Subject: mobile robot for parcel sorting

Hello,

We build sorting lines for parcel depots and sell them through regional dealers, who also service them. Depots whose volume changes with the season don't want fixed sorters. For them we need a parcel-sorting mobile robot with a belt conveyor on top: it takes one parcel, drives across the hall and runs it off into a chute. We expect to sell 100 a year.

It must carry 50 kg, up to the size of a 600 x 400 mm tote, and drive at 3 m/s. Feed tables and chutes stand at 850 mm, give or take 10. Handing over a parcel may take two seconds. The robot may be 700 mm long and 900 mm wide, and must turn on the spot within a 1.1 m circle. Our traffic plan allows 1.2 m for stopping. Some halls are on mezzanines, so it should weigh 80 kg empty. It has to work 8 hours on a charge and recharge within two hours at our 48 V charging points.

The halls are dry and dusty, at 5 to 40 °C, with sealed concrete floors, ledges of up to 5 mm and a grid of QR marks to navigate by. People walk there, so ISO 3691-4 applies. They must see from every side that the robot is active, and one person must be able to push a dead robot away. Dealers have hand tools and a hoist, and want to reach the electronics without taking the conveyor off.

This is a mid-priced product, so cost matters, but downtime annoys our customers more. We are a sheet-metal and machining shop with a small assembly team, and can pay for two small dedicated tools at most.

Kind regards

# The design

## What 50 kg at 3 m/s asks for

I expect about 88 kg empty, so 138 kg loaded. With the parcel's centre 200 mm above the belt, the loaded centre of mass is about 0.6 m high. The tote lies across the belt, which must be wider than 600 mm. The hard cases are stopping the loaded robot, and a small 50 kg parcel near one edge of the belt.

## Layout: base, column, conveyor

| Choice | Taken | Alternative, and why it loses |
|---|---|---|
| Driven axle | Two wheels at mid-length, four casters | Axle 200 mm off the middle: the far rail corner swings at √(440² + 405²) = 598 mm, a 1.2 m circle |
| Floor contact | Driven wheels on sprung arms | Six rigid wheels: one caster pair on a 5 mm ledge lifts the driven wheels 2.5 mm |
| Wheel drive | Frameless motor in its own housing | Bought gearbox, servo and brake in a row: 78 + 112 + 29 = 219 mm, but wheel to middle plane is 197.5 |
| Between base and belt | Column 347 mm square | Full 550 mm box: 4.4 kg of 1.5 mm aluminium skin against 2.8 kg |
| Belt motor | Inside the belt loop | Outside, in line with the roller: 340 + 190 + 405 = 935 mm wide |

The batteries lie in the base, one ahead of the axle and one behind.

## Grip decides the stopping distance

Each arm pivots 124 mm ahead of the axle and 38 mm above the floor. Its spring gives 30 mm × 3.9 N/mm × 194/124 = 183 N at the tyre. With the weight of arm, drive and wheel that makes about 227 N. The arm moves 8 mm each way between rubber buffers.

The low pivot limits the load that braking takes off a tyre to 38/124 = 0.31 of the braking force. At a friction of 0.8 the two tyres hold 2 × 0.8 × 227 / (1 + 0.8 × 38/124) = 292 N. The brakes give 2 × 1.5 N m × 8 / 0.08 m = 300 N. I estimate that the rear casters of an empty robot lift at about 298 N, so stronger brakes or springs gain nothing.

The payload rests on the casters and adds mass without grip. From 3 m/s the loaded robot needs 138 × 9 / (2 × 292) = 2.1 m, plus 0.6 m for 0.2 s of delay. At a friction of 0.4 the total is 4.4 m. The protective fields therefore reach 4.8 m past the bumper at full speed. The safety controller switches them by wheel speed and never relies on knowing the load. With a parcel on the belt, the computer keeps to 2 m/s.

## The wheel drive

The motor's 1.25 N m through 8:1 gives about 9 N m after losses. At 3,000 rpm the robot runs at 3.14 m/s. Starts are limited to 8 N m per wheel, or 200 N in all: 1.4 m/s² loaded.

The wheel shaft runs in two 6004 bearings in its own housing, so the robot's weight bypasses the gears. The wheel's centre lies only 7 mm outside the outer bearing's centre. A side force of 0.8 × 227 N at 80 mm radius loads each bearing with about 730 N across their 20 mm spacing.

## The belt top

The belt is 660 mm wide, on 80 mm rollers 474 mm apart. A 2 mm sheet carries it between them. With friction of 0.3 and 1 m/s² of acceleration, 50 kg needs (150 + 50) N × 0.041 m = 8.2 N m. The servo, a 5:1 gearbox and a 2:1 toothed belt give 1.27 × 5 × 2 = 12.7 N m before losses. I allow 9 N m continuously and 18 at peak. A parcel clears the belt's 0.55 m in about 1.1 s.

Ribs inside the belt run in roller grooves and keep it straight. Strips close the slots beside the belt, and a bar 2 mm under it fills the nip at each roller.

Two 60 x 15 mm beams carry the conveyor, 225 mm beyond the posts. The worst load is a small parcel at the belt's edge, just over a roller. The nearer beam end then takes 500 N × 367/260, plus 60 N of conveyor, or 766 N: 766 × 225 / 1,575 mm³ = 109 MPa at the post's countersink. 6061-T6 yields at about 240, but every heavy parcel there repeats the load and the countersink is a notch, so the beam's fatigue life must be worked out before release. Beams 40 mm wide would reach 766 × 225 / 825 mm³ = 209 MPa, and that corner would sink about 10 mm instead of 7. Even the wide beams bend more than 2 mm, so the belt returns 6 mm above them. The side members are 88 mm high for this, and a 4 mm strip packs up each nip bar.

## Materials and processes at 100 a year

| Pieces | Material | Process | What it asks of the shape |
|---|---|---|---|
| Floor pan, walls, ribs, caster shelves | S235 | Laser, bending, welding | Tabs and slots locate the walls |
| Deck, panels, column sheets, scanner trays, rails | 5052 | Laser, bending | Clinch nuts where sheet is too thin for threads |
| Swing arms, roller blocks | 6061 | Milling | Open pockets, few set-ups |
| Housings, hubs, roller plugs | 6061 | Turning | Stepped bores |
| Wheel shafts, stub shafts of the driven roller | C45 | Turning, grinding | Only the seats are ground |
| Side members, cross members, posts | 6063 | Sawn profile | Screw ports in the section |
| Corner blocks, four each of two shapes | ABS | Injection moulding | 3 mm walls, draft, opening along the diagonal |
| Motor caps, button pocket, rail caps | PA12 | Powder printing | No tool |
| Diffusers | Acrylic | Laser | Flat |

At 800 a year, the corner blocks are where the two permitted tools pay best.

Motors, gear sets, brakes, bearings, belts, tyres, casters, batteries, servo drives, scanners and buttons are bought. The casters are rated for 12 km/h, above the robot's 10.8.

## Power, people and cables

Two 48 V, 30 Ah packs hold 2,880 Wh. Two scanners in slits at the ends, two bumpers and the stop button feed the safety controller. It cuts the contactor and each drive's torque. A camera above an opening in the middle of the floor pan reads the QR marks.

A small separate battery can hold the wheel brakes open for 0.8 Ah / 0.9 A = 53 minutes, so a dead robot rolls.

Wheel cables hang in free loops that take up the arm's swing. The belt motor's cable climbs the column and reaches the motor through the left rail. Covers with lights or buttons have plugs.

## Assembly and service

The chassis is welded and coated, then takes casters, wheel drives, bumpers, electronics shelf, scanner modules, deck and column. The conveyor is built on the bench, because its endless belt must slide over the frame from the side. It then drops onto dowels. Rails, panels and batteries follow, and the column cover closes last.

Twelve screws free that cover and expose the electronics. Two jobs are slower. Batteries come out downward, so the robot must be hoisted by its four M10 points, with a lifting frame that reaches round the conveyor above them. A new conveyor belt means lifting the conveyor off. Both keep the column slim and the belt free of a joint, but they cost downtime, which annoys your customers. This stays open: I must time both jobs, and need to know how long each may take. Dealers get the lifting frame, a stand that carries the robot under its side walls, and a lift table for the pack. Stand and table must be in place before anyone reaches under.

## Check against the brief

| Target | Verdict |
|---|---|
| 50 kg, 600 x 400 tote | Size met: belt 660 mm wide, rails 750 mm apart. To be tested: a hard stop may lift the rear casters if 50 kg lies more than about 40 mm ahead of the middle. The belt parks parcels 50 mm behind the middle, for 90 mm of leeway. Reverse stays capped at 0.5 m/s, as a hard stop then lifts the front casters: 138 × 0.5² / 2 = 17 J can't tip the robot, which takes about 38 J to raise 138 kg by 28 mm |
| 3 m/s | Met empty: 3.14 m/s at rated motor speed. Missed with a parcel: held to 2 m/s |
| Belt at 850 ± 10 mm | To be tested: 855 mm, but a corner may sink about 7 mm under a small 50 kg parcel, to 848 |
| Handover in 2 s | To be tested: 1.1 s if friction stays at 0.3 |
| 700 x 900 mm | Met: 590 x 810 mm, about 850 wide with safety edges on the rails |
| 1.1 m turning circle | Met: 0.94 m, about 0.97 with these edges |
| Stop in 1.2 m | Missed: at a friction of 0.8 it takes 2 m empty from 3 m/s, and 1.3 m loaded from 2 m/s. Can your traffic plan allow 3.5 m, as the empty robot takes 3 m at a friction of 0.4, and 2 m/s with a parcel? |
| 80 kg empty | Missed: about 88 kg, to be weighed. An aluminium chassis must be worked out, with the wheel springs slackened and the stops tested on it, as a lighter base lets the rear casters lift before 298 N |
| 8 h on a charge | To be tested: 9.6 h at my budget of 300 W |
| Recharge in 2 h, 48 V | To be tested: 60 Ah / 40 A = 1.5 h, plus the taper at the end |
| 5 mm ledges | To be tested: two loaded casters need about 280 N to climb, more than the 200 N of a start, so the computer crosses mapped ledges at 0.5 m/s or more: 138 × 0.5² / 2 = 17 J, where lifting two casters by 5 mm takes about 2 J. After a stop against a ledge it first backs off 100 mm: more torque could lift the front casters, and at a friction of 0.4 the tyres hold only 2 × 0.4 × 227 / (1 − 0.4 × 38/124) = 207 N |
| Dust, 5 to 40 °C | Missed: the 24 V converter may reach 128 °C at full load in 45 °C air. The control panel must become its heat sink, and how the heat gets there from the power board must be worked out. Dust can enter by the column's open slots and settle on the bare circuit boards, which need a protective coating |
| ISO 3691-4 | Missed at the sides when turning on the spot, as the scanners don't see them. The safety controller holds such turns to 0.14 m/s at the wheels, or 0.14 × 470/220 = 0.3 m/s at the corners. The rails need safety edges too, whose leads and inputs at the controller must be worked out. All else is to be tested |
| Seen from every side | Met: lights in the side panels and rails, and in both upper end panels, as those in the deck's top show only at a flat angle from front and rear |
| Pushed by one person | To be tested: brakes stay open for 53 minutes |
| Electronics without removing the conveyor | Met: isolator, fuses, drives and boards are reached by taking off the column cover, with its twelve screws |
| Two small tools | Missed: two moulds, plus an extrusion die each for the side and cross members. Both members must come from catalogue profiles, to be chosen |
| Mid-priced | Not shown, as it is not costed: parts, purchases and assembly hours must be added up for 100 a year. What price do you aim at? |

Five changes are not in the model that follows: the aluminium chassis with its slacker wheel springs, catalogue profiles for the members, safety edges on the rails, the converter's cooling and the boards' coating. Nor does it hold the dealers' lifting frame, stand and lift table, or the software that parks parcels and crosses ledges. They must be settled before we release it.

design.py (build123d, millimetres) builds the pieces and their assembly, and ends with product, the parts list, where each made piece names the folder of its shop programs. Its other words: bodies: what moves as one, the first standing still; joins: how the copies of a body hold; joints: a tree, each at 0 in the pose drawn; stops: copies that meet at the end of a range; couples: gears, screws, belts and cables; rolls: how it runs on the floor; springs: their two ends; cables: drawn only; order: each copy with the way it comes from, and how far; show: about six seconds of the product at work; along: threaded on before the wire is fixed; carries: the load of its use; yearly: how many are made in a year; spec: the ratings, loads, sizes and flows of such a product; drives: what moves each axis; tools: tool points with their payload; unit: two parts of one bought reducer or screw. Part 1 of 5:

FILE: design.py
"""Parcel-sorting mobile robot: drive base, column and belt conveyor. It drives toward -x; of two copies the left (-y) or front one is the first."""

import math
from collections import namedtuple
from functools import cache

from build123d import *


# ---------------------------------------------------------------- sizes: skin of the base
BASE = 275  # middle to the panels' faces
CORNER = 60  # side of a corner block
PANEL = BASE - CORNER
SKIN, PANEL_T = 1.5, 2  # deck and hood; screwed-on panels
LINER = BASE - PANEL_T  # faces that the panels are screwed to
SEAM = 0.3  # also the play between cut or bent pieces
DECK_Z = 251
DECK_UNDER = DECK_Z - SKIN
DECK_HEM_Z = 234  # lower edge of the deck's flanges
SLIT_LOW, SLIT_HIGH = 131, 170
SKIRT_Z, APRON_Z = 42, 26  # lower edge of the panels: over a bumper, between the bumpers
UPPER_FACET, LOWER_FACET, DECK_NOSE = 46, 42, 38  # legs of the blocks' facets and of the deck's corner
BLOCK_WALL, BLOCK_BOSS, BLOCK_GATE, CORNER_BRACKET_T = 3, 58, 2, 3
BLOCK_DRAFT = 1  # on top and underside
BLOCK_SCREW, BLOCK_MOUNT, BLOCK_PITCH = 16, 20, 18  # screws: from the inner corner, from the slit, apart
BLOCK_MOUNT_Z = (SLIT_HIGH + BLOCK_MOUNT, SLIT_LOW - BLOCK_MOUNT)
UPPER_SCREW_Z, LOWER_SCREW_Z = [(z - BLOCK_PITCH / 2, z + BLOCK_PITCH / 2) for z in BLOCK_MOUNT_Z]
SIDE_SCREW_X, END_SCREW_Y = (-200, -120, 120, 200), (-198, -95, 95, 198)
TOP_SCREW_Z, SILL_SCREW_Z, FOOT_SCREW_Z = 240.5, 120, 50
DECK_SCREW = 260
CLINCH_HOLE = {3: 4.2, 4: 5.4, 6: 8.7}  # for clinch nuts and standoffs, by thread
SLOT_L, SLOT_W, SLOT_PITCH = 20, 4, 17  # slanted light and vent slots
DECK_SLOT_FIRST, DECK_SLOTS, DECK_SLOT_ROW = 77, 8, 260
LIGHT_SCREW = DECK_SLOT_FIRST + (DECK_SLOTS - 1.5) * SLOT_PITCH  # between the last two slots of each row
LIGHT_MID, LIGHT_ROW, MARK_ROW = DECK_SLOT_FIRST + (DECK_SLOTS - 1) * SLOT_PITCH / 2, 255, 115
CLIP_W, CLIP_REACH, CLIP_R, LIGHT_LEAD_D = 8, 7, 2.3, 2.5  # a clip under the middle screw at each end holds the lights' lead
HATCH_FIRST, APRON_SLOTS, APRON_SLOT_Z = 39, 4, 38
BARS = ((54, 5), (36, -5))  # two level slots amid a hatched row: length, height from its middle
MARK_L, MARK_X, MARK_Z, MARK_STEP = 17, 123, (86, 206), 13  # corner lights of a side panel
LIFT_X, LIFT_Y, PLUG_D = 133, 211, 24
POCKET_X, POCKET_W, POCKET_LOW, POCKET_HIGH, POCKET_WALL = -180, 60, 68, 222, 2
STOP_Z, STOP_DEPTH, POWER_Z, POWER_DEPTH = 184, 35, 105, 20
STOP_FLOOR = 3  # takes a slap on the stop button
BUTTON_HOLE = 22.3  # IEC 60947-5-1 panel hole
POCKET_STUDS = [(x, z) for x in (-20, 20) for z in (POCKET_LOW - 7, POCKET_HIGH + 7)]
WINDOW_W, WINDOW_H, WINDOW_T, WINDOW_Z = 112, 32, 6, 75
PORT_W, PORT_H, PORT_STUD, PORT_DEEP = 80, 22, 48, 9  # opening behind the front window, and what is held there
PAD_W, PAD_H, PAD_T, PAD_Y, PAD_PROUD = 30, 16, 6, 20, 5  # charging pads
BUMPER_END, BUMPER_Z, BUMPER_H, BUMPER_OUT = 105, 33.5, 16, 295
CARRIER_T = 3
DIFFUSER_L, DIFFUSER_W, DIFFUSER_T = 142, 28, 2
APRON_LIGHT_L, APRON_LIGHT_W, RAIL_LIGHT_L = 204, 22, 410
LED_L, APRON_LED_L, RAIL_LED_L, LED_W, LED_T = 125, 175, 375, 8, 3
CHANNEL_W, CHANNEL_H, CHANNEL_T, CHANNEL_OVER = 20, 10, 1.5, 5  # holds a strip facing its diffuser
LIGHT_PLUG_L, LIGHT_PLUG_RISE = 40, 9
END_LIGHT_Z, END_PLUG_Z = 203, 184  # lights of the upper panels, and their plug
LEAD_PLUG_HOLE = 9  # passes a bumper's M8 plug

# ---------------------------------------------------------------- sizes: chassis
FLOOR_Z = 20  # ground clearance
PLATE = 3  # chassis plate
FLOOR_TOP = FLOOR_Z + PLATE
RIM_Z, RIM_FIRST, RIM_LAST = 56.5, 110, 212  # flanges of the floor pan
WALL_IN, WALL_END, WALL_TOE, WALL_TOE_Z, WALL_FLANGE = 137, 158, 252, 100, 170
WALL_OUT = WALL_IN + PLATE
ARCH_W, ARCH_Z = 142, 140  # way of the motor through the wall
TAB_X, TAB_L = 100, 30
TONGUE_W, TONGUE_END = 30, 267  # tabs under the deck screws
HORN_X = 236  # the wall's top runs on over the scanner module and carries the deck's end
WALL_GROMMET_X, WALL_GROMMET_Z = 60, 212
RIB_X, RIB_TOP, RIB_FOOT, RIB_HEAD = 143, 240, 250, 230
RIB_OUT = RIB_X + PLATE
RIB_WINDOW_Y, RIB_WINDOW_W, RIB_WINDOWS = 185, 50, ((55, 34), (135, 70))  # middle height and height of each
LIFT_BLOCK = (20, 30, 25)
CASTER_X, CASTER_Y, CASTER_D, CASTER_W, CASTER_H, CASTER_TRAIL = 218, 198, 65, 25, 85, 16
CASTER_PLATE, CASTER_BOLTS, CASTER_ROOM, CASTER_SHEET = 60, 48, 102, 3
SHELF_T, SHELF_OUT = 4, 238  # caster shelf
TRAY_T, TRAY_BACK, TRAY_HEM_Z = 2, 159, 112  # scanner tray
TRAY_POSTS, TRAY_GROMMET, TRAY_SLOT = ((212, 157), (244, 157)), (180, 152), 14
STANDOFF_L = SLIT_LOW - TRAY_T - CASTER_H - SHELF_T
BULKHEAD_X, BULKHEAD_T, BULKHEAD_NOSE, BULKHEAD_KNEE, BULKHEAD_TOP, BULKHEAD_FOOT = 161, 2, 48, 200, 233, 96
LIDAR_SIZE, LIDAR_H, LIDAR_Z, LIDAR_HEAD, LIDAR_HEAD_H, LIDAR_BOLTS = 80, 52, 174, 60, 41, (64, 36)  # it hangs head down into the slit
LIDAR_X, LIDAR_LEAD_Z = BULKHEAD_X + BULKHEAD_T + LIDAR_SIZE / 2, LIDAR_Z + LIDAR_H / 2
LIDAR_PORT_Y, LIDAR_PORT_L = 11, 14  # two M12 sockets on its back
BATTERY_X, BATTERY_L, BATTERY_W, BATTERY_H, BATTERY_BOLTS = 147, 182, 256, 102, (140, 210)
OUTLET_X, OUTLET, OUTLET_BOLTS = 90, (40, 20, 13), 62  # a pack's blind-mate plug
BATTERY_PLAY, TRAY_EAR, TRAY_EAR_Y, TRAY_BLOCK = 2, (18, 20), 80, (16, 40, 8)  # round the pack in the floor's opening; what holds its tray
COVER_Z, COVER_OUT, COVER_TAB, COVER_SCREW_Y, COVER_SCREW_Z = 184, 258, 226, (160, 210), 197  # wheel-well cover
ESHELF_Z, ESHELF_END, ESHELF_RIM_Z, ESHELF_SCREW_X, ESHELF_SCREW_Z = 141, 155, 170, 110, 161  # electronics shelf
ESHELF_TOP = ESHELF_Z + PLATE
BAY = WALL_IN - SEAM  # half the width of what is screwed between the walls
SERVO_AT, SERVO_SIZE, SERVO_BOLTS = (70, 74), (110, 70, 32), (100, 50)
CONTACTOR_AT, CONTACTOR_BOLTS = (-95, 46), 50
ISOLATOR_AT, ISOLATOR_BOLTS = (-95, 100), 80
FUSE_AT, FUSE_BOLTS = (-90, -72), 106
DIODE_AT, CHOPPER_AT, MODULE_BOLTS = (130, 62), (130, -62), 80
CAMERA_SIZE, CAMERA_H, CAMERA_BOLTS, CAMERA_PORT = 50, 42, 36, 84

# ---------------------------------------------------------------- sizes: wheel drive; stations are distances from the middle plane
WHEEL_D, WHEEL_W, TRACK, RIM_D = 160, 45, 440, 136
AXLE_Z = WHEEL_D / 2
ARM_IN, ARM_T, ARM_L, ARM_BOSS, ARM_TAIL, ARM_TAIL_Z = 158, 26, 124, 14, 86, (-29, -14)
PIVOT_Z = 38  # low, so that thrust and braking change the tyre's load by only 0.3 of their force
ARM_PIVOT = (-ARM_L, PIVOT_Z - AXLE_Z)
ARM_WINDOW, ARM_WINDOW_D = (-72, -24), 30  # lightening hole
ARM_OUT, ARM_MID = ARM_IN + ARM_T, ARM_IN + ARM_T / 2
TRAVEL = 8  # at the wheel, each way
SWING = math.degrees(math.asin(TRAVEL / ARM_L))
DRIVE_D, RING_D, RING_W, PILOT, DRIVE_PCD, CAP_PCD = 94, 70, 20, 3, 80, 84
RING_KEY, RING_KEY_DEEP, RING_KEYWAY = (4, 16), 2, 37.2  # DIN 6885
PIVOT_D, BUSH_D, PIVOT_PLAY, LUG_T, LUG_W, LUG_LEG, LUG_SCREWS = 16, 18, 0.3, 5, 34, 30, (10, 206.5)
LUG_IN = ARM_OUT + 1 + PIVOT_PLAY
SPRING_X, SPRING_D, SPRING_WIRE, SPRING_COILS, SPRING_FREE, SPRING_FITTED = 70, 27, 2.5, 7, 88, 58  # 230 N on each tyre, 9.5 N/mm there; the rest on the casters
PRELOAD_L = 40
SEAT_T, SEAT_H, SEAT_CUP = 4, 12, 3
BRACKET_Z, BRACKET_T, BRACKET_ENDS, BRACKET_OUT = 150, 5, (-20, 92), 188
BUFFER_D, BUFFER_H = 15, 15
MOTOR_Y, STACK_Y, STACK_L = 106, 120, 18  # rear face of the housing, of the stator
SHIELD_Y, BRAKE_L, BRAKE_PCD = 98, 29, 48
SHAFT_Y, MAGNET_H = 63, 3  # rear end of the rotor shaft
CAP_Y, CAP_D, CAP_WALL, CAP_FLANGE, SOCKET_Y, SOCKET_R = 50, 76, 2.5, 5, 70, 46
CAP_SPIGOT, SOCKET_FLAT, SOCKET_NUT = 2, 7.4, 3
ENCODER_Y, ENCODER_D, ENCODER_PCD, ENCODER_PLUG = 57.5, 46, 37, 16
LEAD_R, LEAD_HOLE, HALL_LEAD = 31.5, 5.5, (-9, 30)  # ways of the stator's leads through the end shield
HOUSING_Y, HOUSING_FLANGE = ARM_OUT - PILOT, 8
WHEEL_SHAFT_Y, WHEEL_BEARING_Y, SLEEVE_Y, HUB_Y, HUB_END = 175, (187, 207), 219, 229, 250
WHEEL_IN = (TRACK - WHEEL_W) / 2
WHEEL_KEY, WHEEL_KEY_Y, WHEEL_KEY_DEEP, WHEEL_FLAT, WHEEL_FLAT_L = (6, 18), 238.5, 3.5, 7, 11  # DIN 6885
BRAKE_KEY, BRAKE_KEY_Y, BRAKE_KEY_DEEP = (2, 8), 92, 1.2  # DIN 6885
WHEEL_RATIO, SUN_D, PLANET_D = 8, 8.4, 25.2  # 12, 36 and 84 teeth of module 0.7
FIN_FIRST, FIN_PITCH, FINS, FIN_GAP, FIN_DEEP = 14.5, 5, 5, 3, 2.5
CIRCLIP_42 = (44.5, 1.85)  # DIN 472 groove
CIRCLIP_15 = (14.3, 1.1)  # DIN 471 groove
EDGE = 0.5  # lead-in on turned edges

# Turned pieces as steps: (diameter, where it ends along the axis); outside, then bore. 0 is solid.
RING_PLAY = 0.3  # end play of the keyed ring gear, so that the bolts clamp both housings to the arm
MOTOR_L = ARM_IN + PILOT - RING_PLAY - MOTOR_Y
MOTOR_HOUSING = [(DRIVE_D, 52), (RING_D - 0.05, MOTOR_L)], [(72, 3), (70.05, 32), (67.5, 42), (32, 51), (27, 54), (60, MOTOR_L)]  # its rim keeps the ring gear in; the planets' pins run 1 clear
WAVE_GAP = 0.7  # a wave washer preloads the rotor's bearings
END_SHIELD = [(CAP_D - 2 * CAP_WALL - 0.2, CAP_SPIGOT), (DRIVE_D, 8), (71.97, 10)], [(20, 2 - WAVE_GAP), (26, 10)]
ROTOR_SHAFT = [(7.99, 37), (10.01, 45), (14, 54), (39.97, 77), (44, 80), (19, 85), (15.01, 95)], [(0, 95)]
BEARING_HOUSING = [(RING_D - 0.05, PILOT), (DRIVE_D, PILOT + HOUSING_FLANGE), (54, 47.5)], [(42, 38), (37, 40), (40, 47.5)]
WHEEL_SHAFT = [(17.97, 12), (20.01, 24), (25, 32), (20.01, 44), (19.98, 74.5)], [(0, 74.5)]
SEAL_SLEEVE = [(25, HUB_Y - SLEEVE_Y)], [(20.02, HUB_Y - SLEEVE_Y)]
WHEEL_HUB = [(RIM_D, WHEEL_W), (40, HUB_END - WHEEL_IN)], [(126, HUB_Y - WHEEL_IN), (20, HUB_END - WHEEL_IN)]
PIVOT_PIN = [(12, PLATE), (24, ARM_IN - 1 - WALL_IN), (PIVOT_D - 0.04, LUG_IN - WALL_IN)], [(0, LUG_IN - WALL_IN)]
SPRING_SEAT = [(30, SEAT_T), (20, SEAT_H)], [(10.5, SEAT_CUP), (6.6, SEAT_H)]

# ---------------------------------------------------------------- sizes: column
COLUMN, COLUMN_TOP = 173.5, 749
COLUMN_IN = COLUMN - SKIN
VENT_FIRST, VENTS, VENT_INSET = 268, 28, 14
HOOD_SCREW_X, HOOD_SCREW_Z = 156, (307, 698)  # in the left and right faces, between the slots
HOOD_EAR_W = 14  # of foot and head, behind these screws
HOOD_LIFT = 2  # play under the conveyor, so that skin and cover lift over the deck's screws
FLANGE_T, POST, POST_SIZE, POST_LIP = 4, 130, 30, 2.2
FOOT_TOP = DECK_Z + FLANGE_T
POST_L = COLUMN_TOP - FLANGE_T - FOOT_TOP
FOOT_SCREW_Y, CABLE_HOLE = 157, 40
HATCH_X, HATCH_Y, HATCH_CORNER = 147, 135, 108  # the foot is open over the whole shelf, but for the posts' corners
LEDGE_L, LEDGE_H, LEDGE_R, LEDGE_SCREW, LEDGE_SCREW_Z = 190, 26, 5, 80, 18  # of foot and head, for the cover
# The control panel stands on the rear posts and faces inward; places on it are across (toward the left) and up.
CONTROL_X, CONTROL_Z, CONTROL_SCREW_Z = POST + POST_SIZE / 2, (282, 640), (300, 620)
COMPUTER_AT, COMPUTER_SIZE, COMPUTER_BOLTS = (-20, 345), (180, 110, 48), (168, 80)
RESERVE_AT, RESERVE_BOLTS = (94, 345), 100
RELAY_AT, RELAY_BOLTS = (-57, 445), (100, 50)
BELT_SERVO_AT = (57, 445)
CONTROL_AT, CONTROL_SIZE = (-50, 532), (120, 84)
POWER_AT, POWER_SIZE = (64, 532), (92, 76)
POWER_PLUGS = {"supply": (-28, -30), "pads": (-8, -30), "reserve": (8, -30), "button": (-28, 30), "computer": (-12, 30), "safety": (2, 30), "control": (22, 30)}
CONTROL_PLUGS = {"power": (-36, 35), "safety": (-12, 35), "drives": (10, 35), "computer": (32, 35),
                 "left rail": (-38, -35), "right rail": (-12, -35), "deck": (10, -35), "left": (24, -35), "right": (38, -35)}
RELEASE_BOARD_AT, RELEASE_SIZE = (82, 606), (60, 50)
RELEASE_PLUGS = {"right": (-10, -19), "left": (10, -19), "button": (-10, 19), "battery": (10, 19)}
BOARD_T, BOARD_INSET, BOARD_POST = 1.6, 5, 12
RESET_AT, RELEASE_AT, FINGER_HOLE = (-30, 602), (30, 602), 40  # two buttons, reached through the cover's rear face

# ---------------------------------------------------------------- sizes: conveyor
ROLLER_X, ROLLER_Z, ROLLER_D = 237, 813, 80
BELT_W, BELT_T = 660, 2
GUIDE_Y, GUIDE_W, GUIDE_H, GROOVE_W, GROOVE_DEEP = 320, 6, 2.5, 7, 3.5  # tracking ribs
TUBE_END, ROLLER_END = 312, 337
MEMBER_IN, MEMBER_W, MEMBER_END, MEMBER_FOOT = 340, 30, 195, 48  # the foot holds the belt 6 above the beams, which bend
MEMBER_OUT = MEMBER_IN + MEMBER_W
PORT_Z, END_SCREW_SEAT = 20, 18  # screws that hold a block to its side member
JACK_DEPTH, JACK_SEAT, TAKE_UP, SHAFT_SLOT_DEEP = 7, 35, 15, 14
BLOCK_DOWEL, BLOCK_DOWEL_Y, DOWEL_OUT = (4, 12), 9, 5  # two dowels locate each block on its member
DRIVE_HEAD_X, HEAD_WALL, HEAD_POCKET, HEAD_BACK = 85, 10, 35, 17
CROSS_X, CROSS_PORT, CROSS_FLANGE, CROSS_LOW = (-180, 0, 180), 8, 22, 13.5
CROSS_TOP_T, CROSS_WEB = 5, 2.5
MEMBER_WEB = 8  # between the cross screws
BED_T, BED_END, BED_HALF, BED_SCREW_X, BED_SCREW_Y = 2, 212, 315, 7, (-270, 0, 270)
BED_TOP = ROLLER_Z + ROLLER_D / 2
FILLER_W, FILLER_T, FILLER_UNDERCUT = 15, 4, 3  # a strip carries each edge of the belt and shuts the slot beside it
FILLER_Y, FILLER_END = MEMBER_IN - SEAM - FILLER_W / 2, BED_END + FILLER_UNDERCUT  # it runs on to within 4 of the rollers
REBATE = FILLER_T - BED_T  # in the cross members, beyond the bed: it seats the strips, and the belt's ribs pass 1.5 over it
UNDER_T, LIP_L, LIP_RISE = 1, 29, 49  # the tray's lip: its length to the corner, and its slope in degrees
LIP_RETURN, LIP_FOLD = 16, 150  # folded in, so that a hand meets a round edge 4 from the belt
NIP_X, NIP_BAR, NIP_WALL, NIP_INSERT = 226.5, (25, 15), 1.5, 15  # a bar 2 under the belt fills each nip
NIP_STRIP = (20, 4)  # packs up the bar
TIE_Y, TIE_RISE = (200, 310), 7  # cable ties on the under tray
BEAM_W, BEAM_H, BEAM_SCREW = 60, 15, 12
BEAM_Z = COLUMN_TOP + UNDER_T
RAIL_IN, RAIL_T, RAIL_END, RAIL_Z, RAIL_H = 375, 30, 240, 810, 120
RAIL_NOSE, RAIL_BEVEL = 33, 38  # how far the arched end stands out, and its bevel in degrees
RAIL_SCREW_X, RAIL_SCREW_Z, RAIL_SLOTS, RAIL_SLOT_Z = 220, 15, 10, -2
RAIL_BACK_T, RAIL_MOUNT_X, RAIL_MOUNT_Z, RAIL_LEAD_X, RAIL_LEAD_HOLE = 2, (94, 207), 11, 50, 26
RAIL_MID_X, RAIL_POST_X, TRUNK_X = 30, 195, 60  # middle mount, mount in the drive head, way of the light cable
EYE_X, EYE_Z, EYE_W, EYE_H = (-220, -73, 73, 220), 51, 34, 11  # light-barrier windows
EYE_BAR = (8, 12)  # parts a narrow slot from each window
EYE_SCREW, EYE_SCREW_Z = 11, 35
END_PLAY = 0.4  # at each end of a roller, for the sawn frame
BEARING_Y, SPACER_T, PULLEY_Y, PULLEY_W, STUB_Y = 339, 3, 351, 18, 302
TEETH_MOTOR, TEETH_ROLLER, TEETH_BELT, TOOTH_PITCH, TOOTHED_W = 20, 40, 70, 5, 15  # HTD 5M
MOTOR_GAP = 98.72  # between the pulleys' axes, for the 350 belt
GEARBOX_RATIO, GEARBOX_D, GEARBOX_L, GEARBOX_PILOT, GEARBOX_PCD, MOTOR_SLIDE, SERVO_L = 5, 60, 78, 40, 52, 1.6, 112
PILOT_DEEP, SHAFT_WAY = 3.5, 20
PULLEY_KEY, PULLEY_KEY_DEEP = (5, 14), 3  # DIN 6885
ROLLER_TUBE = [(ROLLER_D, 2 * TUBE_END)], [(76.5, 16), (76, 2 * TUBE_END - 16), (76.5, 2 * TUBE_END)]
PLUG_OUTSIDE = [(76.59, 15), (ROLLER_D, 40)]
IDLER_PLUG = PLUG_OUTSIDE, [(66, 26), (27, 31 - END_PLAY), (31.98, 40)]
DRIVE_PLUG = PLUG_OUTSIDE, [(16, 5), (20, 40)]
SHORT_STUB = [(20.05, BEARING_Y - STUB_Y), (15.01, 47)], [(0, 47)]
LONG_STUB = [(20.05, BEARING_Y - STUB_Y), (15.01, 46), (14.98, 69.5)], [(0, 69.5)]
IDLER_HALF = MEMBER_IN + SHAFT_SLOT_DEEP - 1
IDLER_SHAFT = [(14.98, 26), (18, 29), (22, 2 * IDLER_HALF - 29), (18, 2 * IDLER_HALF - 26), (14.98, 2 * IDLER_HALF)], [(0, 2 * IDLER_HALF)]
SPACER_RING = [(20, SPACER_T)], [(15.2, SPACER_T)]

# ---------------------------------------------------------------- features that many pieces share
UP, DOWN = (Align.CENTER, Align.CENTER, Align.MIN), (Align.CENTER, Align.CENTER, Align.MAX)
CUT, KEEP = Mode.SUBTRACT, Mode.INTERSECT
X, Y, Z = Vector(1, 0, 0), Vector(0, 1, 0), Vector(0, 0, 1)
BOTH, QUADS = (-1, 1), ((-1, -1), (1, -1), (1, 1), (-1, 1))
PITCH = {3: 0.5, 4: 0.7, 5: 0.8, 6: 1, 8: 1.25, 10: 1.5}
CORE = {3: 2.5, 4: 3.3, 5: 4.2, 6: 5, 8: 6.8, 10: 8.5}
CLEAR = {3: 3.4, 4: 4.5, 5: 5.5, 6: 6.6, 8: 9, 10: 11}
SINK = {3: 6.5, 4: 8.6, 5: 10.2, 8: 18}  # DIN 965 heads with their rims; M8: ISO 10642
SUNK = 0.1  # a DIN 965 head lies so far below the face
Holes = namedtuple("Holes", "places d depth kind", defaults=["plain"])  # kind: plain, sunk, reamed, tapped, blind (tapped), eased (tapped, with a wide mouth), socket (blind), seat (blind, reamed)


def aim(at, z, x=None):
    """A place whose z points along z."""
    return Location(Plane(at, x_dir=x, z_dir=z))


def circle_of(pcd, count, z, way, start=0):
    return [aim((Vector(pcd / 2, 0, z)).rotate(Axis.Z, start + k * 360 / count), way) for k in range(count)]


def grid(centre, size):
    return [(centre[0] + i * size[0] / 2, centre[1] + j * size[1] / 2) for i, j in QUADS]


def pilot_depth(holes):
    """A blind thread is drilled three pitches deeper than it is tapped."""
    return holes.depth + 3 * PITCH[holes.d]


def drill(*patterns):
    for holes in patterns:
        with Locations(*holes.places):
            Cylinder((CLEAR[holes.d] if holes.kind == "sunk" else holes.d) / 2, holes.depth, align=DOWN, mode=CUT)
            if holes.kind == "sunk":
                Cone(CLEAR[holes.d] / 2, SINK[holes.d] / 2, (SINK[holes.d] - CLEAR[holes.d]) / 2, align=DOWN, mode=CUT)
            if holes.kind == "eased":
                Cone(holes.d / 2, holes.d / 2 + EDGE, EDGE, align=DOWN, mode=CUT)
            if holes.kind == "blind":
                Cylinder(CORE[holes.d] / 2, pilot_depth(holes), align=DOWN, mode=CUT)
                with Locations((0, 0, -pilot_depth(holes))):
                    Cone(0, CORE[holes.d] / 2, 0.3 * CORE[holes.d], align=DOWN, mode=CUT)
            if holes.kind in ("socket", "seat"):
                with Locations((0, 0, -holes.depth)):
                    Cone(0, holes.d / 2, 0.3 * holes.d, align=DOWN, mode=CUT)


def block(xs, ys, zs, mode=Mode.ADD):
    with Locations((min(xs), min(ys), min(zs))):
        Box(*(abs(b - a) for a, b in (xs, ys, zs)), align=Align.MIN, mode=mode)


def disc(d, z0, z1, mode=Mode.ADD, at=((0, 0),)):
    with Locations(*[(x, y, min(z0, z1)) for x, y in at]):
        Cylinder(d / 2, abs(z1 - z0), align=UP, mode=mode)


def along_x(sketch, x0, x1, mode=Mode.ADD):
    extrude(Plane.YZ.offset(x0) * sketch, amount=x1 - x0, dir=X, mode=mode)


def along_y(sketch, y0, y1, mode=Mode.ADD):
    extrude(Plane.XZ.offset(-y0) * sketch, amount=y1 - y0, dir=Y, mode=mode)


def along_z(sketch, z0, z1, mode=Mode.ADD):
    extrude(Plane.XY.offset(z0) * sketch, amount=z1 - z0, dir=Z, mode=mode)


def polygon(*points):
    with BuildSketch() as shape:
        Polygon(*points, align=None)
    return shape.sketch


def symmetric(*points):
    """An outline from its half at +x."""
    return polygon(*points, *[(-x, y) for x, y in reversed(points)])


def rounded(w, h, r, at=((0, 0),)):
    with BuildSketch() as shape:
        with Locations(*at):
            RectangleRounded(w, h, r)
    return shape.sketch


def slots(*rows):
    """Slots given as (x, y, length, degrees)."""
    with BuildSketch() as shape:
        for x, y, length, angle in rows:
            with Locations((x, y)):
                SlotOverall(length, SLOT_W, rotation=angle)
    return shape.sketch


def hatch(count, z):
    """Slots that lean away from two level bars."""
    return [(s * (HATCH_FIRST + k * SLOT_PITCH), z, SLOT_L, 45 * s) for s in BOTH for k in range(count)] + [(0, z + dz, length, 0) for length, dz in BARS]


def bent(points, thick, radius=None):
    """Section of bent sheet along its middle line; the inside radius is one thickness unless given."""
    with BuildSketch() as section:
        with BuildLine():
            FilletPolyline(*points, radius=(radius or thick) + thick / 2)
        trace(line_width=thick)
    return section.sketch.clean()


def lathe_line(steps, bore=False):
    """Radius and height of each corner along turned steps; the corners that stand out are chamfered."""
    way, points, start = -1 if bore else 1, [], 0
    for k, (d, end) in enumerate(steps):
        before, after = [steps[j][0] if 0 <= j < len(steps) else d - 10 * way for j in (k - 1, k + 1)]
        c0, c1 = [min(EDGE, max(0, way * (d - other) / 2 - 0.2)) if d else 0 for other in (before, after)]
        points += [(d / 2 - way * c0, start), (d / 2, start + c0)] if c0 > 0.2 else [(d / 2, start)]
        points += [(d / 2, end - c1), (d / 2 - way * c1, end)] if c1 > 0.2 else [(d / 2, end)]
        start = end
    return points


def turned(steps):
    revolve(Plane.XZ * polygon(*lathe_line(steps[0]), *reversed(lathe_line(steps[1], True))), Axis.Z)


def groove(outer, inner, z, width):
    with BuildSketch() as ring:
        Circle(outer / 2)
        Circle(inner / 2, mode=CUT)
    along_z(ring.sketch, z, z + width, CUT)


def keyseat(key, z, floor):
    """A closed keyway at +y of a shaft along z."""
    with BuildSketch() as seat:
        with Locations((0, z)):
            SlotOverall(key[1], key[0], rotation=90)
    along_y(seat.sketch, floor, floor + 2 * key[0], CUT)


# ---------------------------------------------------------------- chassis
FLOOR_PANEL_HOLES = Holes([aim((s * LINER, y, FOOT_SCREW_Z), X * s) for s in BOTH for y in END_SCREW_Y] + [aim((x, s * LINER, FOOT_SCREW_Z), Y * s) for s in BOTH for x in SIDE_SCREW_X], 3, PLATE, "tapped")
BUMPER_SCREWS = [aim((LINER, y, BUMPER_Z), X) for y in (-170, -60, 60, 170)] + [aim((160, s * LINER, BUMPER_Z), Y * s) for s in BOTH]
BUMPER_LEAD_X = 138
BUMPER_LEADS = [aim((BUMPER_LEAD_X, s * LINER, BUMPER_Z), Y * s) for s in BOTH]
HALVES = [Rot(0, 0, 180), Rot(0, 0, 0)]  # front and rear, or left and right
DROOP_HOLES = Holes([aim((SPRING_X, s * ARM_MID, FLOOR_Z), -Z) for s in BOTH], 4, PLATE, "sunk")
LUG_FLOOR_HOLES = Holes([aim((x, y, FLOOR_Z), -Z) for x, y in grid((-ARM_L, 0), [2 * size for size in LUG_SCREWS])], 5, PLATE, "sunk")
FLOOR_HOLES = [FLOOR_PANEL_HOLES, DROOP_HOLES, LUG_FLOOR_HOLES,
               Holes([half * at for half in HALVES for at in BUMPER_SCREWS], 3, PLATE, "tapped"),
               Holes([half * at for half in HALVES for at in BUMPER_LEADS], LEAD_PLUG_HOLE, PLATE),
               Holes([aim((-ARM_L, s * LINER, PIVOT_Z), Y * s) for s in BOTH], 9, PLATE)]  # a key reaches the pivot screws through these
BATTERY_WAY = (BATTERY_L + 2 * BATTERY_PLAY, BATTERY_W + 2 * BATTERY_PLAY)
TRAY_EARS = grid((0, 0), (BATTERY_WAY[0] + TRAY_EAR[0], 2 * TRAY_EAR_Y))


def battery_opening(play=0):
    """The floor's opening under a pack, with four notches; the tray that shuts it is smaller by play."""
    with BuildSketch() as opening:
        RectangleRounded(*[size - 2 * play for size in BATTERY_WAY], 3)
        add(rounded(BATTERY_WAY[0] + 2 * TRAY_EAR[0] - 2 * play, TRAY_EAR[1] - 2 * play, 3, [(0, s * TRAY_EAR_Y) for s in BOTH]))
    return opening.sketch


def make_floor_pan():
    flat, mid, well, waist = LINER - 2 * PLATE, LINER - PLATE / 2, 70, 260
    bend_end = CASTER_Y - CASTER_ROOM / 2
    quarter = [(flat, bend_end), (CASTER_X, bend_end), (RIM_LAST, CASTER_Y), (RIM_LAST, flat), (RIM_FIRST, flat), (RIM_FIRST, waist), (well, waist), (well, WHEEL_IN - 5)]
    with BuildPart() as pan:
        along_z(symmetric(*[(x, -y) for x, y in reversed(quarter)], *quarter), FLOOR_Z, FLOOR_TOP)
        for s in BOTH:
            flange = bent([(s * (flat - 1), FLOOR_Z + PLATE / 2), (s * mid, FLOOR_Z + PLATE / 2), (s * mid, RIM_Z)], PLATE)
            along_y(flange, -bend_end, bend_end)
            block((s * (LINER - PLATE), s * LINER), (-RIM_LAST, RIM_LAST), (FLOOR_Z + 2 * PLATE + 1, RIM_Z))  # the end flange runs on past the casters
            along_x(flange, RIM_FIRST, RIM_LAST)
            along_x(flange, -RIM_LAST, -RIM_FIRST)
        disc(CASTER_ROOM, FLOOR_Z, FLOOR_TOP, CUT, grid((0, 0), (2 * CASTER_X, 2 * CASTER_Y)))
        along_z(rounded(CAMERA_PORT, CAMERA_PORT, 10), FLOOR_Z, FLOOR_TOP, CUT)
        for s in BOTH:
            along_z(Pos(s * BATTERY_X, 0) * battery_opening(), FLOOR_Z, FLOOR_TOP, CUT)
        along_z(rounded(TAB_L + 0.3, PLATE + 0.3, 0.1, grid((0, 0), (2 * TAB_X, WALL_IN + WALL_OUT))), FLOOR_Z, FLOOR_TOP, CUT)  # for the walls' tabs
        drill(*FLOOR_HOLES)
    return pan.part


WALL_SHELF_HOLES = Holes([aim((s * ESHELF_SCREW_X, WALL_OUT, ESHELF_SCREW_Z), Y) for s in BOTH], CLEAR[4], PLATE)
WALL_FOOT_HOLES = Holes([aim((x, FOOT_SCREW_Y, DECK_UNDER), Z) for x in (-POST, 0, POST)], CLINCH_HOLE[6], PLATE)
WALL_DECK_HOLE = Holes([aim((0, DECK_SCREW, DECK_UNDER), Z)], CLINCH_HOLE[3], PLATE)
WALL_HOLES = [WALL_FOOT_HOLES, WALL_DECK_HOLE]
WALL_GROMMETS = [aim((s * WALL_GROMMET_X, WALL_OUT, WALL_GROMMET_Z), Y) for s in BOTH]


def make_side_wall():
    top, tab = DECK_UNDER - PLATE / 2, FLOOR_Z + 0.5
    with BuildPart() as wall:
        along_y(symmetric((TAB_X - TAB_L / 2, FLOOR_TOP), (TAB_X - TAB_L / 2, tab), (TAB_X + TAB_L / 2, tab), (TAB_X + TAB_L / 2, FLOOR_TOP),
                          (WALL_TOE, FLOOR_TOP), (WALL_TOE, WALL_TOE_Z), (WALL_END, WALL_TOE_Z), (WALL_END, DECK_HEM_Z), (HORN_X, DECK_HEM_Z), (HORN_X, RIB_TOP)), WALL_IN, WALL_OUT)
        along_x(bent([(WALL_IN + PLATE / 2, RIB_TOP), (WALL_IN + PLATE / 2, top), (WALL_FLANGE, top)], PLATE), -HORN_X, HORN_X)
        block((-TONGUE_W / 2, TONGUE_W / 2), (WALL_FLANGE, TONGUE_END), (DECK_UNDER - PLATE, DECK_UNDER))
        along_y(rounded(ARCH_W, 2 * ARCH_Z, 20), WALL_IN, WALL_OUT, CUT)
        disc(8, DECK_UNDER - PLATE, DECK_UNDER, CUT, [(0, ARM_MID)] + [(s * TRAY_POSTS[0][0], TRAY_POSTS[0][1]) for s in BOTH])  # a key reaches buffer and tray screws through these
        drill(Holes([aim((s * ARM_L, WALL_OUT, PIVOT_Z), Y) for s in BOTH], 12.2, PLATE), Holes(WALL_GROMMETS, 20, PLATE), WALL_SHELF_HOLES, *WALL_HOLES)
    return wall.part


RIB_HOLES = [Holes([aim((PLATE / 2, y, COVER_SCREW_Z), X) for y in COVER_SCREW_Y], 3, PLATE, "tapped")]


def make_rib():
    with BuildPart() as rib:  # the lower corner at the wall is cut back for the weld beads
        along_x(polygon((WALL_OUT + 6, FLOOR_TOP), (RIB_FOOT, FLOOR_TOP), (RIB_FOOT, 110), (RIB_HEAD, 135), (RIB_HEAD, RIB_TOP), (WALL_OUT, RIB_TOP), (WALL_OUT, FLOOR_TOP + 6)), -PLATE / 2, PLATE / 2)
        for z, high in RIB_WINDOWS:
            along_x(rounded(RIB_WINDOW_W, high, 10, [(RIB_WINDOW_Y, z)]), -PLATE / 2, PLATE / 2, CUT)
        drill(*RIB_HOLES)
    return rib.part


CASTER_SHELF_HOLES = [Holes([aim((x, y, SHELF_T / 2), Z) for x, y in grid((CASTER_X, CASTER_Y), (CASTER_BOLTS, CASTER_BOLTS))], CLINCH_HOLE[6], SHELF_T),
                      Holes([aim((x, y, SHELF_T / 2), Z) for x, y in TRAY_POSTS], 3, SHELF_T, "tapped")]


def make_caster_shelf():
    with BuildPart() as shelf:
        along_z(polygon((RIB_OUT + 6, WALL_OUT), (WALL_TOE, WALL_OUT), (WALL_TOE, SHELF_OUT - 8), (WALL_TOE - 8, SHELF_OUT), (RIB_OUT, SHELF_OUT), (RIB_OUT, WALL_OUT + 6)), -SHELF_T / 2, SHELF_T / 2)
        drill(*CASTER_SHELF_HOLES)
    return shelf.part


BRACKET_HOLES = [Holes([aim((SPRING_X, ARM_MID, BRACKET_T / 2), Z)], 10, BRACKET_T, "tapped"), Holes([aim((0, ARM_MID, BRACKET_T / 2), Z)], CLEAR[4], BRACKET_T)]


def make_spring_bracket():
    first, last = BRACKET_ENDS
    with BuildPart() as bracket:
        along_z(polygon((first, WALL_OUT), (last, WALL_OUT), (last, BRACKET_OUT - 6), (last - 6, BRACKET_OUT), (first + 6, BRACKET_OUT), (first, BRACKET_OUT - 6)), -BRACKET_T / 2, BRACKET_T / 2)
        drill(*BRACKET_HOLES)
    return bracket.part


LIFT_HOLES = [Holes([aim((0, 0, 0), Z)], 10, LIFT_BLOCK[2], "tapped")]


def make_lifting_block():
    with BuildPart() as lift:
        Box(*LIFT_BLOCK, align=DOWN)
        drill(*LIFT_HOLES)
    return lift.part


PIVOT_HOLES = [Holes([aim((0, 0, LUG_IN - WALL_IN), Z)], 8, 14, "blind")]


def make_pivot_pin():
    with BuildPart() as pin:
        turned(PIVOT_PIN)
        drill(*PIVOT_HOLES)
    return pin.part


LUG_PIN_HOLE = Holes([aim((0, LUG_IN + LUG_T, PIVOT_Z), Y)], CLEAR[8], LUG_T)
LUG_FOOT_HOLES = Holes([aim((s * LUG_SCREWS[0], LUG_SCREWS[1], FLOOR_TOP + LUG_T), Z) for s in BOTH], 6, LUG_T)


def lug_section():
    """Bright angle 30 x 30 x 5, sharp-edged."""
    corners = [(0, 0), (LUG_LEG, 0), (LUG_LEG, LUG_T), (LUG_T, LUG_T), (LUG_T, LUG_LEG), (0, LUG_LEG)]
    return polygon(*[(LUG_IN + y, FLOOR_TOP + z) for y, z in corners])


def make_pivot_lug():
    with BuildPart() as lug:
        along_x(lug_section(), -LUG_W / 2, LUG_W / 2)
        drill(LUG_PIN_HOLE, LUG_FOOT_HOLES)
    return lug.part


TRAY_EAR_HOLES, PACK_HOLES = [Holes([aim((x, y, 0), -Z) for x, y in points], 5, PLATE, "sunk") for points in (TRAY_EARS, grid((0, 0), BATTERY_BOLTS))]


def make_battery_tray():
    with BuildPart() as tray:  # it lies flush in the floor, and comes down with its pack
        along_z(battery_opening(SEAM), 0, PLATE)
        drill(TRAY_EAR_HOLES, PACK_HOLES)
    return tray.part


TRAY_BLOCK_HOLES = [Holes([aim((0, 0, 0), -Z)], 5, TRAY_BLOCK[2], "eased")]


def make_tray_block():
    with BuildPart() as bridge:  # it bridges a notch of the floor
        Box(*TRAY_BLOCK, align=UP)
        drill(*TRAY_BLOCK_HOLES)
    return bridge.part


COVER_HOLES = Holes([aim((s * (RIB_X - SEAM - SKIN), y, COVER_SCREW_Z), X * -s) for s in BOTH for y in COVER_SCREW_Y], CLEAR[3], SKIN)


def make_well_cover():
    x, z = RIB_X - SEAM - SKIN / 2, COVER_Z + SKIN / 2
    with BuildPart() as cover:
        along_y(bent([(-x, COVER_SCREW_Z + 9), (-x, z), (x, z), (x, COVER_SCREW_Z + 9)], SKIN), WALL_OUT + 5, COVER_TAB)
        along_z(symmetric((x - 8, WALL_OUT + 1), (x - 8, COVER_OUT - 20), (x - 28, COVER_OUT)), COVER_Z, COVER_Z + SKIN)
        drill(COVER_HOLES)
    return cover.part


def board_holes(size):
    return grid((0, 0), (size[0] - 2 * BOARD_INSET, size[1] - 2 * BOARD_INSET))


def ears(place, bolts):
    """Places of a bought unit's screws: two at a span, or four in a grid."""
    return [place * Pos(x, y, 0) for x, y in (grid((0, 0), bolts) if isinstance(bolts, tuple) else [(s * bolts / 2, 0) for s in BOTH])]


def on_shelf(at, turn=0):
    return Pos(*at, ESHELF_TOP) * Rot(0, 0, turn)


WHEEL_SERVOS, PACK_SOCKETS = [on_shelf((SERVO_AT[0], s * SERVO_AT[1]), -90) for s in BOTH], [on_shelf((s * OUTLET_X, 0)) for s in BOTH]
CONTACTOR, ISOLATOR, FUSE_BOX, DIODE, CHOPPER = on_shelf(CONTACTOR_AT), on_shelf(ISOLATOR_AT), on_shelf(FUSE_AT), on_shelf(DIODE_AT, 90), on_shelf(CHOPPER_AT, 90)
SHELF_EARS = [ear for places, bolts in ((WHEEL_SERVOS, SERVO_BOLTS), (PACK_SOCKETS, OUTLET_BOLTS), ([CONTACTOR], CONTACTOR_BOLTS), ([ISOLATOR], ISOLATOR_BOLTS), ([FUSE_BOX], FUSE_BOLTS), ([DIODE, CHOPPER], MODULE_BOLTS))
              for place in places for ear in ears(place, bolts)]
SOCKET_BODY = (OUTLET[0] + 8, OUTLET[1] + 8)
CAMERA_HOLES = Holes([aim((x, y, ESHELF_TOP), Z) for x, y in grid((0, 0), (CAMERA_BOLTS, CAMERA_BOLTS))], CLEAR[3], PLATE)
ESHELF_RIM_HOLES = Holes([aim((i * ESHELF_SCREW_X, j * BAY, ESHELF_SCREW_Z), Y * j) for i, j in QUADS], CLINCH_HOLE[4], PLATE)
ESHELF_HOLES = [Holes(SHELF_EARS, 3, PLATE, "tapped"), ESHELF_RIM_HOLES]


def make_electronics_shelf():
    y, z = BAY - PLATE / 2, ESHELF_Z + PLATE / 2
    with BuildPart() as shelf:
        along_x(bent([(-y, ESHELF_RIM_Z), (-y, z), (y, z), (y, ESHELF_RIM_Z)], PLATE, 4), -ESHELF_END, ESHELF_END)
        along_z(rounded(60, 68, 12, [(0, s * SOCKET_Y) for s in BOTH]), ESHELF_Z, ESHELF_TOP, CUT)  # the drives' plugs rise and fall here, with room for fingers
        along_z(rounded(*[size + 1 for size in SOCKET_BODY], 2, [(s * OUTLET_X, 0) for s in BOTH]), ESHELF_Z, ESHELF_TOP, CUT)
        disc(20, ESHELF_Z, ESHELF_TOP, CUT)  # for the camera's plug
        drill(CAMERA_HOLES, *ESHELF_HOLES)
    return shelf.part


# ---------------------------------------------------------------- scanner modules and skin of the base
TRAY_POST_HOLES = Holes([aim((x, s * y, SLIT_LOW), Z) for s in BOTH for x, y in TRAY_POSTS], 3, TRAY_T, "sunk")
TRAY_GROMMETS = [aim((TRAY_GROMMET[0], s * TRAY_GROMMET[1], SLIT_LOW), Z) for s in BOTH]
SILL_HOLES = Holes([aim((LINER, y, SILL_SCREW_Z), X) for y in END_SCREW_Y], CLINCH_HOLE[3], TRAY_T)
TRAY_HOLES = [SILL_HOLES, TRAY_POST_HOLES]


def make_scanner_tray():
    z, x = SLIT_LOW - TRAY_T / 2, LINER - TRAY_T / 2
    with BuildPart() as tray:
        along_y(bent([(TRAY_BACK, z), (x, z), (x, TRAY_HEM_Z)], TRAY_T), SEAM - PANEL, PANEL - SEAM)
        for s in BOTH:  # grommets and cables stay behind when the module is drawn out
            block((TRAY_BACK, TRAY_GROMMET[0]), [s * TRAY_GROMMET[1] + way * TRAY_SLOT / 2 for way in BOTH], (SLIT_LOW - TRAY_T, SLIT_LOW), CUT)
        drill(Holes(TRAY_GROMMETS, 20, TRAY_T), *TRAY_HOLES)
    return tray.part


UPPER_BLOCK_HOLES, LOWER_BLOCK_HOLES = [Holes([aim((PANEL - BULKHEAD_T, s * (PANEL + BLOCK_SCREW), z), -X) for s in BOTH for z in heights], CLEAR[3], BULKHEAD_T) for heights in (UPPER_SCREW_Z, LOWER_SCREW_Z)]
LIDAR_HOLES = Holes([aim((BULKHEAD_X, y, z), -X) for y, z in grid((0, LIDAR_LEAD_Z), LIDAR_BOLTS)], CLEAR[4], BULKHEAD_T)

def make_bulkhead():
    """Back wall of a scanner slit: set back in the middle, so that the scanner there sees half a circle."""
    nose, wing = BULKHEAD_X + BULKHEAD_T / 2, PANEL - BULKHEAD_T / 2
    half = [(nose, BULKHEAD_NOSE), (wing, BULKHEAD_KNEE), (wing, LINER - SEAM)]
    with BuildPart() as bulkhead:
        along_z(bent([(x, -y) for x, y in reversed(half)] + half, BULKHEAD_T), SLIT_LOW, BULKHEAD_TOP)
        for s in BOTH:
            block((PANEL - BULKHEAD_T, PANEL), (s * PANEL, s * (LINER - SEAM)), (BULKHEAD_FOOT, SLIT_LOW))
        along_x(rounded(2 * LIDAR_PORT_Y + 22, 22, 8, [(0, LIDAR_LEAD_Z)]), BULKHEAD_X, BULKHEAD_X + BULKHEAD_T, CUT)  # for the scanner's sockets
        drill(LIDAR_HOLES, UPPER_BLOCK_HOLES, LOWER_BLOCK_HOLES)
    return bulkhead.part


# Corner blocks: x runs along the diagonal, from the inner corner outward; the mould opens along it.
HALF_DIAGONAL = CORNER / math.sqrt(2)


def corner_form(slit, far, leg, inset=0):
    """A block's outside, or its hollow: square at the slit, its corner cut by a facet that widens to leg."""
    way, tip, back = math.copysign(1, far - slit), 2 * HALF_DIAGONAL, inset * math.sqrt(2)
    facet = Vector(abs(far - slit), 0, way * leg / math.sqrt(2)).normalized()
    with BuildPart() as form:
        along_z(polygon((-back, 0), (HALF_DIAGONAL - back, -HALF_DIAGONAL), (tip - back, 0), (HALF_DIAGONAL - back, HALF_DIAGONAL)), slit - 20 * way, far + 20 * way)
        split(bisect_by=Plane(Vector(tip, 0, slit) - facet * max(inset, 0.5), z_dir=facet), keep=Keep.BOTTOM)
        for z, out in [(slit, -way)] + [(far, way)] * (way > 0 or not inset):  # the lower block is open underneath
            split(bisect_by=Plane((HALF_DIAGONAL, 0, z - out * inset), z_dir=(Z * out).rotate(Axis.Y, out * BLOCK_DRAFT)), keep=Keep.BOTTOM)
        if inset:
            fillet(form.edges(), inset / 3)
    return form.part


def corner_block(slit, far, leg, heights):
    """A shell, open toward both inner faces, with two insert bosses on the diagonal."""
    with BuildPart() as hollow:
        add(corner_form(slit, far, leg, BLOCK_WALL))
        with Locations(*[aim((BLOCK_BOSS, 0, z), X) for z in heights]):
            Cone(4.5, 5, 28, align=UP, mode=CUT)
            Cylinder(2.5, 6, align=UP)  # seat of the insert; the core pin tapers on to the wall
            Cone(2.4, 1.9, 28, align=UP)
        add(corner_form(slit, far, leg, BLOCK_WALL), mode=KEEP)
    with BuildPart() as corner:
        add(corner_form(slit, far, leg))
        add(hollow.part, mode=CUT)
        split(bisect_by=Plane.YZ.offset(BLOCK_GATE), keep=Keep.TOP)
    return corner.part


UPPER_BLOCK, LOWER_BLOCK = (SLIT_HIGH, DECK_Z, UPPER_FACET), (SLIT_LOW, SKIRT_Z, LOWER_FACET)
DECK_NOTCH = (DECK_NOSE + SEAM) / math.sqrt(2)


def make_upper_corner():
    with BuildPart() as corner:
        add(corner_block(*UPPER_BLOCK, UPPER_SCREW_Z))
        block((0, DECK_NOTCH), (-CORNER, CORNER), (BULKHEAD_TOP, DECK_Z + 1), CUT)  # the deck's corner lies here
    return corner.part


def make_lower_corner():
    return corner_block(*LOWER_BLOCK, LOWER_SCREW_Z)


CORNER_BRACKET_HOLES = [Holes([aim((0, BLOCK_SCREW, s * BLOCK_PITCH / 2), -X) for s in BOTH], 3, CORNER_BRACKET_T, "tapped")]
BOSS_HOLES = Holes([Rot(0, 0, 45) * aim((BLOCK_BOSS - CORNER_BRACKET_T, 0, s * BLOCK_PITCH / 2), -X) for s in BOTH], CLEAR[4], CORNER_BRACKET_T)


def make_corner_bracket():
    """From the bulkhead's wing to the bosses; turned over, it suits the other side."""
    mid, aside, half = CORNER_BRACKET_T / 2, 17, BLOCK_PITCH / 2 + 6
    tab = [tuple(Vector(BLOCK_BOSS - mid, y).rotate(Axis.Z, 45))[:2] for y in (aside, -7)]
    with BuildPart() as bracket:
        along_z(bent([(mid, BLOCK_SCREW - 6), (mid, mid + aside * math.sqrt(2)), *tab], CORNER_BRACKET_T), -half, half)
        drill(BOSS_HOLES, *CORNER_BRACKET_HOLES)
    return bracket.part


DECK_SCREW_HOLES = Holes([aim((0, s * DECK_SCREW, DECK_Z), Z) for s in BOTH], CLEAR[3], SKIN)
HEM_HOLES = Holes([aim((s * LINER, y, TOP_SCREW_Z), X * s) for s in BOTH for y in END_SCREW_Y] + [aim((x, s * LINER, TOP_SCREW_Z), Y * s) for s in BOTH for x in SIDE_SCREW_X], CLINCH_HOLE[3], SKIN)
LIGHT_SCREW_HOLES = Holes([aim((i * x, j * y, DECK_Z), Z) for i, j in QUADS for x, y in ((LIGHT_SCREW, DECK_SCREW), (DECK_SCREW, LIGHT_SCREW))] + [aim((s * DECK_SCREW, 0, DECK_Z), Z) for s in BOTH], CLEAR[3], SKIN)
DECK_HOLES = [DECK_SCREW_HOLES, LIGHT_SCREW_HOLES, HEM_HOLES]
FOOT_SCREWS = [(x, s * FOOT_SCREW_Y) for s in BOTH for x in (-POST, 0, POST)]
LIFT_POINTS = grid((0, 0), (2 * LIFT_X, 2 * LIFT_Y))


def make_deck():
    flat, edge, nose, z = LINER - 2 * SKIN, PANEL - SEAM, PANEL + DECK_NOSE, DECK_Z - SKIN / 2
    quarter = [(flat, edge), (nose, edge), (edge, nose), (edge, flat)]
    row = [DECK_SLOT_FIRST + k * SLOT_PITCH for k in range(DECK_SLOTS)]
    with BuildPart() as deck:
        along_z(symmetric(*[(x, -y) for x, y in reversed(quarter)], *quarter), DECK_UNDER, DECK_Z)
        for s in BOTH:
            flange = bent([(s * (flat - 1), z), (s * (LINER - SKIN / 2), z), (s * (LINER - SKIN / 2), DECK_HEM_Z)], SKIN)
            along_y(flange, -edge, edge)
            along_x(flange, -edge, edge)
        along_z(slots(*[(i * x, j * y, SLOT_L, -45 * i * j) for i, j in QUADS for u in row for x, y in ((u, DECK_SLOT_ROW), (DECK_SLOT_ROW, u))]), DECK_UNDER, DECK_Z, CUT)
        along_z(rounded(2 * WALL_END - 12, 2 * WALL_OUT + 4, 10), DECK_UNDER, DECK_Z, CUT)  # under the column
        disc(CLEAR[10] + 1, DECK_UNDER, DECK_Z, CUT, LIFT_POINTS)
        disc(7, DECK_UNDER, DECK_Z, CUT, FOOT_SCREWS)
        drill(*DECK_HOLES)
    return deck.part


UPPER_PANEL_HOLES = Holes([aim((BASE, y, TOP_SCREW_Z), X) for y in END_SCREW_Y], 3, PANEL_T, "sunk")


def make_upper_panel():
    x, z = BASE - PANEL_T / 2, SLIT_HIGH + PANEL_T / 2
    with BuildPart() as panel:  # its return flange is the roof of the slit
        along_y(bent([(x, DECK_Z), (x, z), (PANEL + SEAM, z)], PANEL_T), SEAM - PANEL, PANEL - SEAM)
        disc(LIDAR_HEAD + 4, SLIT_HIGH, SLIT_HIGH + PANEL_T, CUT, [(LIDAR_X, 0)])
        along_x(slots(*[(s * (DECK_SLOT_FIRST + k * SLOT_PITCH), END_LIGHT_Z, SLOT_L, 45 * s) for s in BOTH for k in range(DECK_SLOTS)]), LINER, BASE, CUT)
        drill(UPPER_PANEL_HOLES)
    return panel.part


LOWER_PANEL_HOLES = Holes([aim((BASE, y, z), X) for z in (FOOT_SCREW_Z, SILL_SCREW_Z) for y in END_SCREW_Y], 3, PANEL_T, "sunk")
PORT_HOLES = Holes([aim((BASE, s * PORT_STUD, WINDOW_Z), X) for s in BOTH], 3, PANEL_T)  # for flush clinch studs


def make_lower_panel():
    with BuildPart() as panel:
        block((LINER, BASE), (SEAM - PANEL, PANEL - SEAM), (SKIRT_Z, SLIT_LOW))
        along_x(rounded(PORT_W, PORT_H, 3, [(0, WINDOW_Z)]), LINER, BASE, CUT)
        drill(LOWER_PANEL_HOLES, PORT_HOLES)
    return panel.part


SIDE_PANEL_HOLES = Holes([aim((x, -BASE, z), -Y) for z in (FOOT_SCREW_Z, TOP_SCREW_Z) for x in SIDE_SCREW_X], 3, PANEL_T, "sunk")


def side_panel_features():
    edge, apron = PANEL - SEAM, BUMPER_END - 1
    marks = [mark for s in BOTH for z, way in zip(MARK_Z, (1, -1)) for mark in ((s * (MARK_X - MARK_STEP), z, MARK_L, 0), (s * MARK_X, z + way * MARK_STEP, MARK_L, 90))]
    along_y(symmetric((apron, APRON_Z), (apron, SKIRT_Z), (edge, SKIRT_Z), (edge, DECK_Z)), -BASE, -LINER)
    along_y(slots(*hatch(APRON_SLOTS, APRON_SLOT_Z), *marks), -BASE, -LINER, CUT)
    drill(SIDE_PANEL_HOLES)


def make_side_panel():
    with BuildPart() as panel:
        side_panel_features()
    return panel.part


def make_button_panel():
    with BuildPart() as panel:
        side_panel_features()
        along_y(rounded(POCKET_W, POCKET_HIGH - POCKET_LOW, 1, [(POCKET_X, (POCKET_LOW + POCKET_HIGH) / 2)]), -BASE, -LINER, CUT)
    return panel.part


def make_button_pocket():
    """y is the depth behind the panel."""
    half, wall, land, step = POCKET_W / 2, POCKET_WALL, 8, (130, 158)
    with BuildPart() as pocket:
        along_x(polygon((0, POCKET_LOW - wall), (POWER_DEPTH + wall, POCKET_LOW - wall), (POWER_DEPTH + wall, step[0] + 8), (STOP_DEPTH + STOP_FLOOR, step[1] - wall), (STOP_DEPTH + STOP_FLOOR, POCKET_HIGH + wall), (0, POCKET_HIGH + wall)), -half - wall, half + wall)
        along_y(rounded(POCKET_W, POCKET_HIGH - POCKET_LOW + 22, 3, [(0, (POCKET_LOW + POCKET_HIGH) / 2)]), 0, 3)  # ears for the studs
        along_x(polygon((0, POCKET_LOW), (POWER_DEPTH, POCKET_LOW), (land, POWER_Z - 17), (land, step[0] - 6), (STOP_DEPTH, step[1] + 4), (STOP_DEPTH, POCKET_HIGH), (0, POCKET_HIGH)), -half, half, CUT)
        drill(Holes([aim((0, 0, POWER_Z), -Y)], 40, POWER_DEPTH),  # finger well round the power button
              Holes([aim((0, 0, z), -Y) for z in (POWER_Z, STOP_Z)], BUTTON_HOLE, STOP_DEPTH + STOP_FLOOR),
              Holes([aim((x, 0, z), -Y) for x, z in POCKET_STUDS], CLEAR[3], 3),
              Holes([aim((x, 0, z), -Y) for x, z in POCKET_STUDS], 5, 1))  # room for the studs' flanges
    return pocket.part


def make_front_window():
    with BuildPart() as window:
        along_z(rounded(WINDOW_W, WINDOW_H, 2), 0, WINDOW_T)
    return window.part


PADS, PORT_STUDS = [[(s * y, 0) for s in BOTH] for y in (PAD_Y, PORT_STUD)]
PAD_SLEEVE_D, PAD_BACK = 8, PANEL_T + PAD_PROUD - PAD_T  # the sleeve stands 1 out of the block, so the screw clamps lug, sleeve and pad, and no plastic


def make_charging_block():
    """z points out of the panel, from its back."""
    face = PANEL_T + PAD_PROUD
    with BuildPart() as charger:
        along_z(rounded(WINDOW_W, PORT_H + 6, 4), 1 - PORT_DEEP, 0)
        disc(12, -PORT_DEEP, 0, at=PORT_STUDS)  # seats of the nuts
        along_z(rounded(PORT_W - 0.6, PORT_H - 0.6, 3), 0, face - 1)
        along_z(rounded(PAD_W + 2 * SEAM, PAD_H + 2 * SEAM, 2, PADS), face - PAD_T, face, CUT)
        disc(PAD_SLEEVE_D + SEAM, -PORT_DEEP, face, CUT, PADS)
        disc(CLEAR[3], -PORT_DEEP, 0, CUT, PORT_STUDS)
    return charger.part


PAD_HOLES = [Holes([aim((0, 0, PAD_T), Z)], 4, PAD_T, "tapped")]


def make_charging_pad():
    with BuildPart() as pad:
        along_z(rounded(PAD_W, PAD_H, 2), 0, PAD_T)
        drill(*PAD_HOLES)
    return pad.part


CARRIER_SCREW_HOLES = Holes([at * Pos(0, 0, CARRIER_T) for at in BUMPER_SCREWS], 3, CARRIER_T, "sunk")
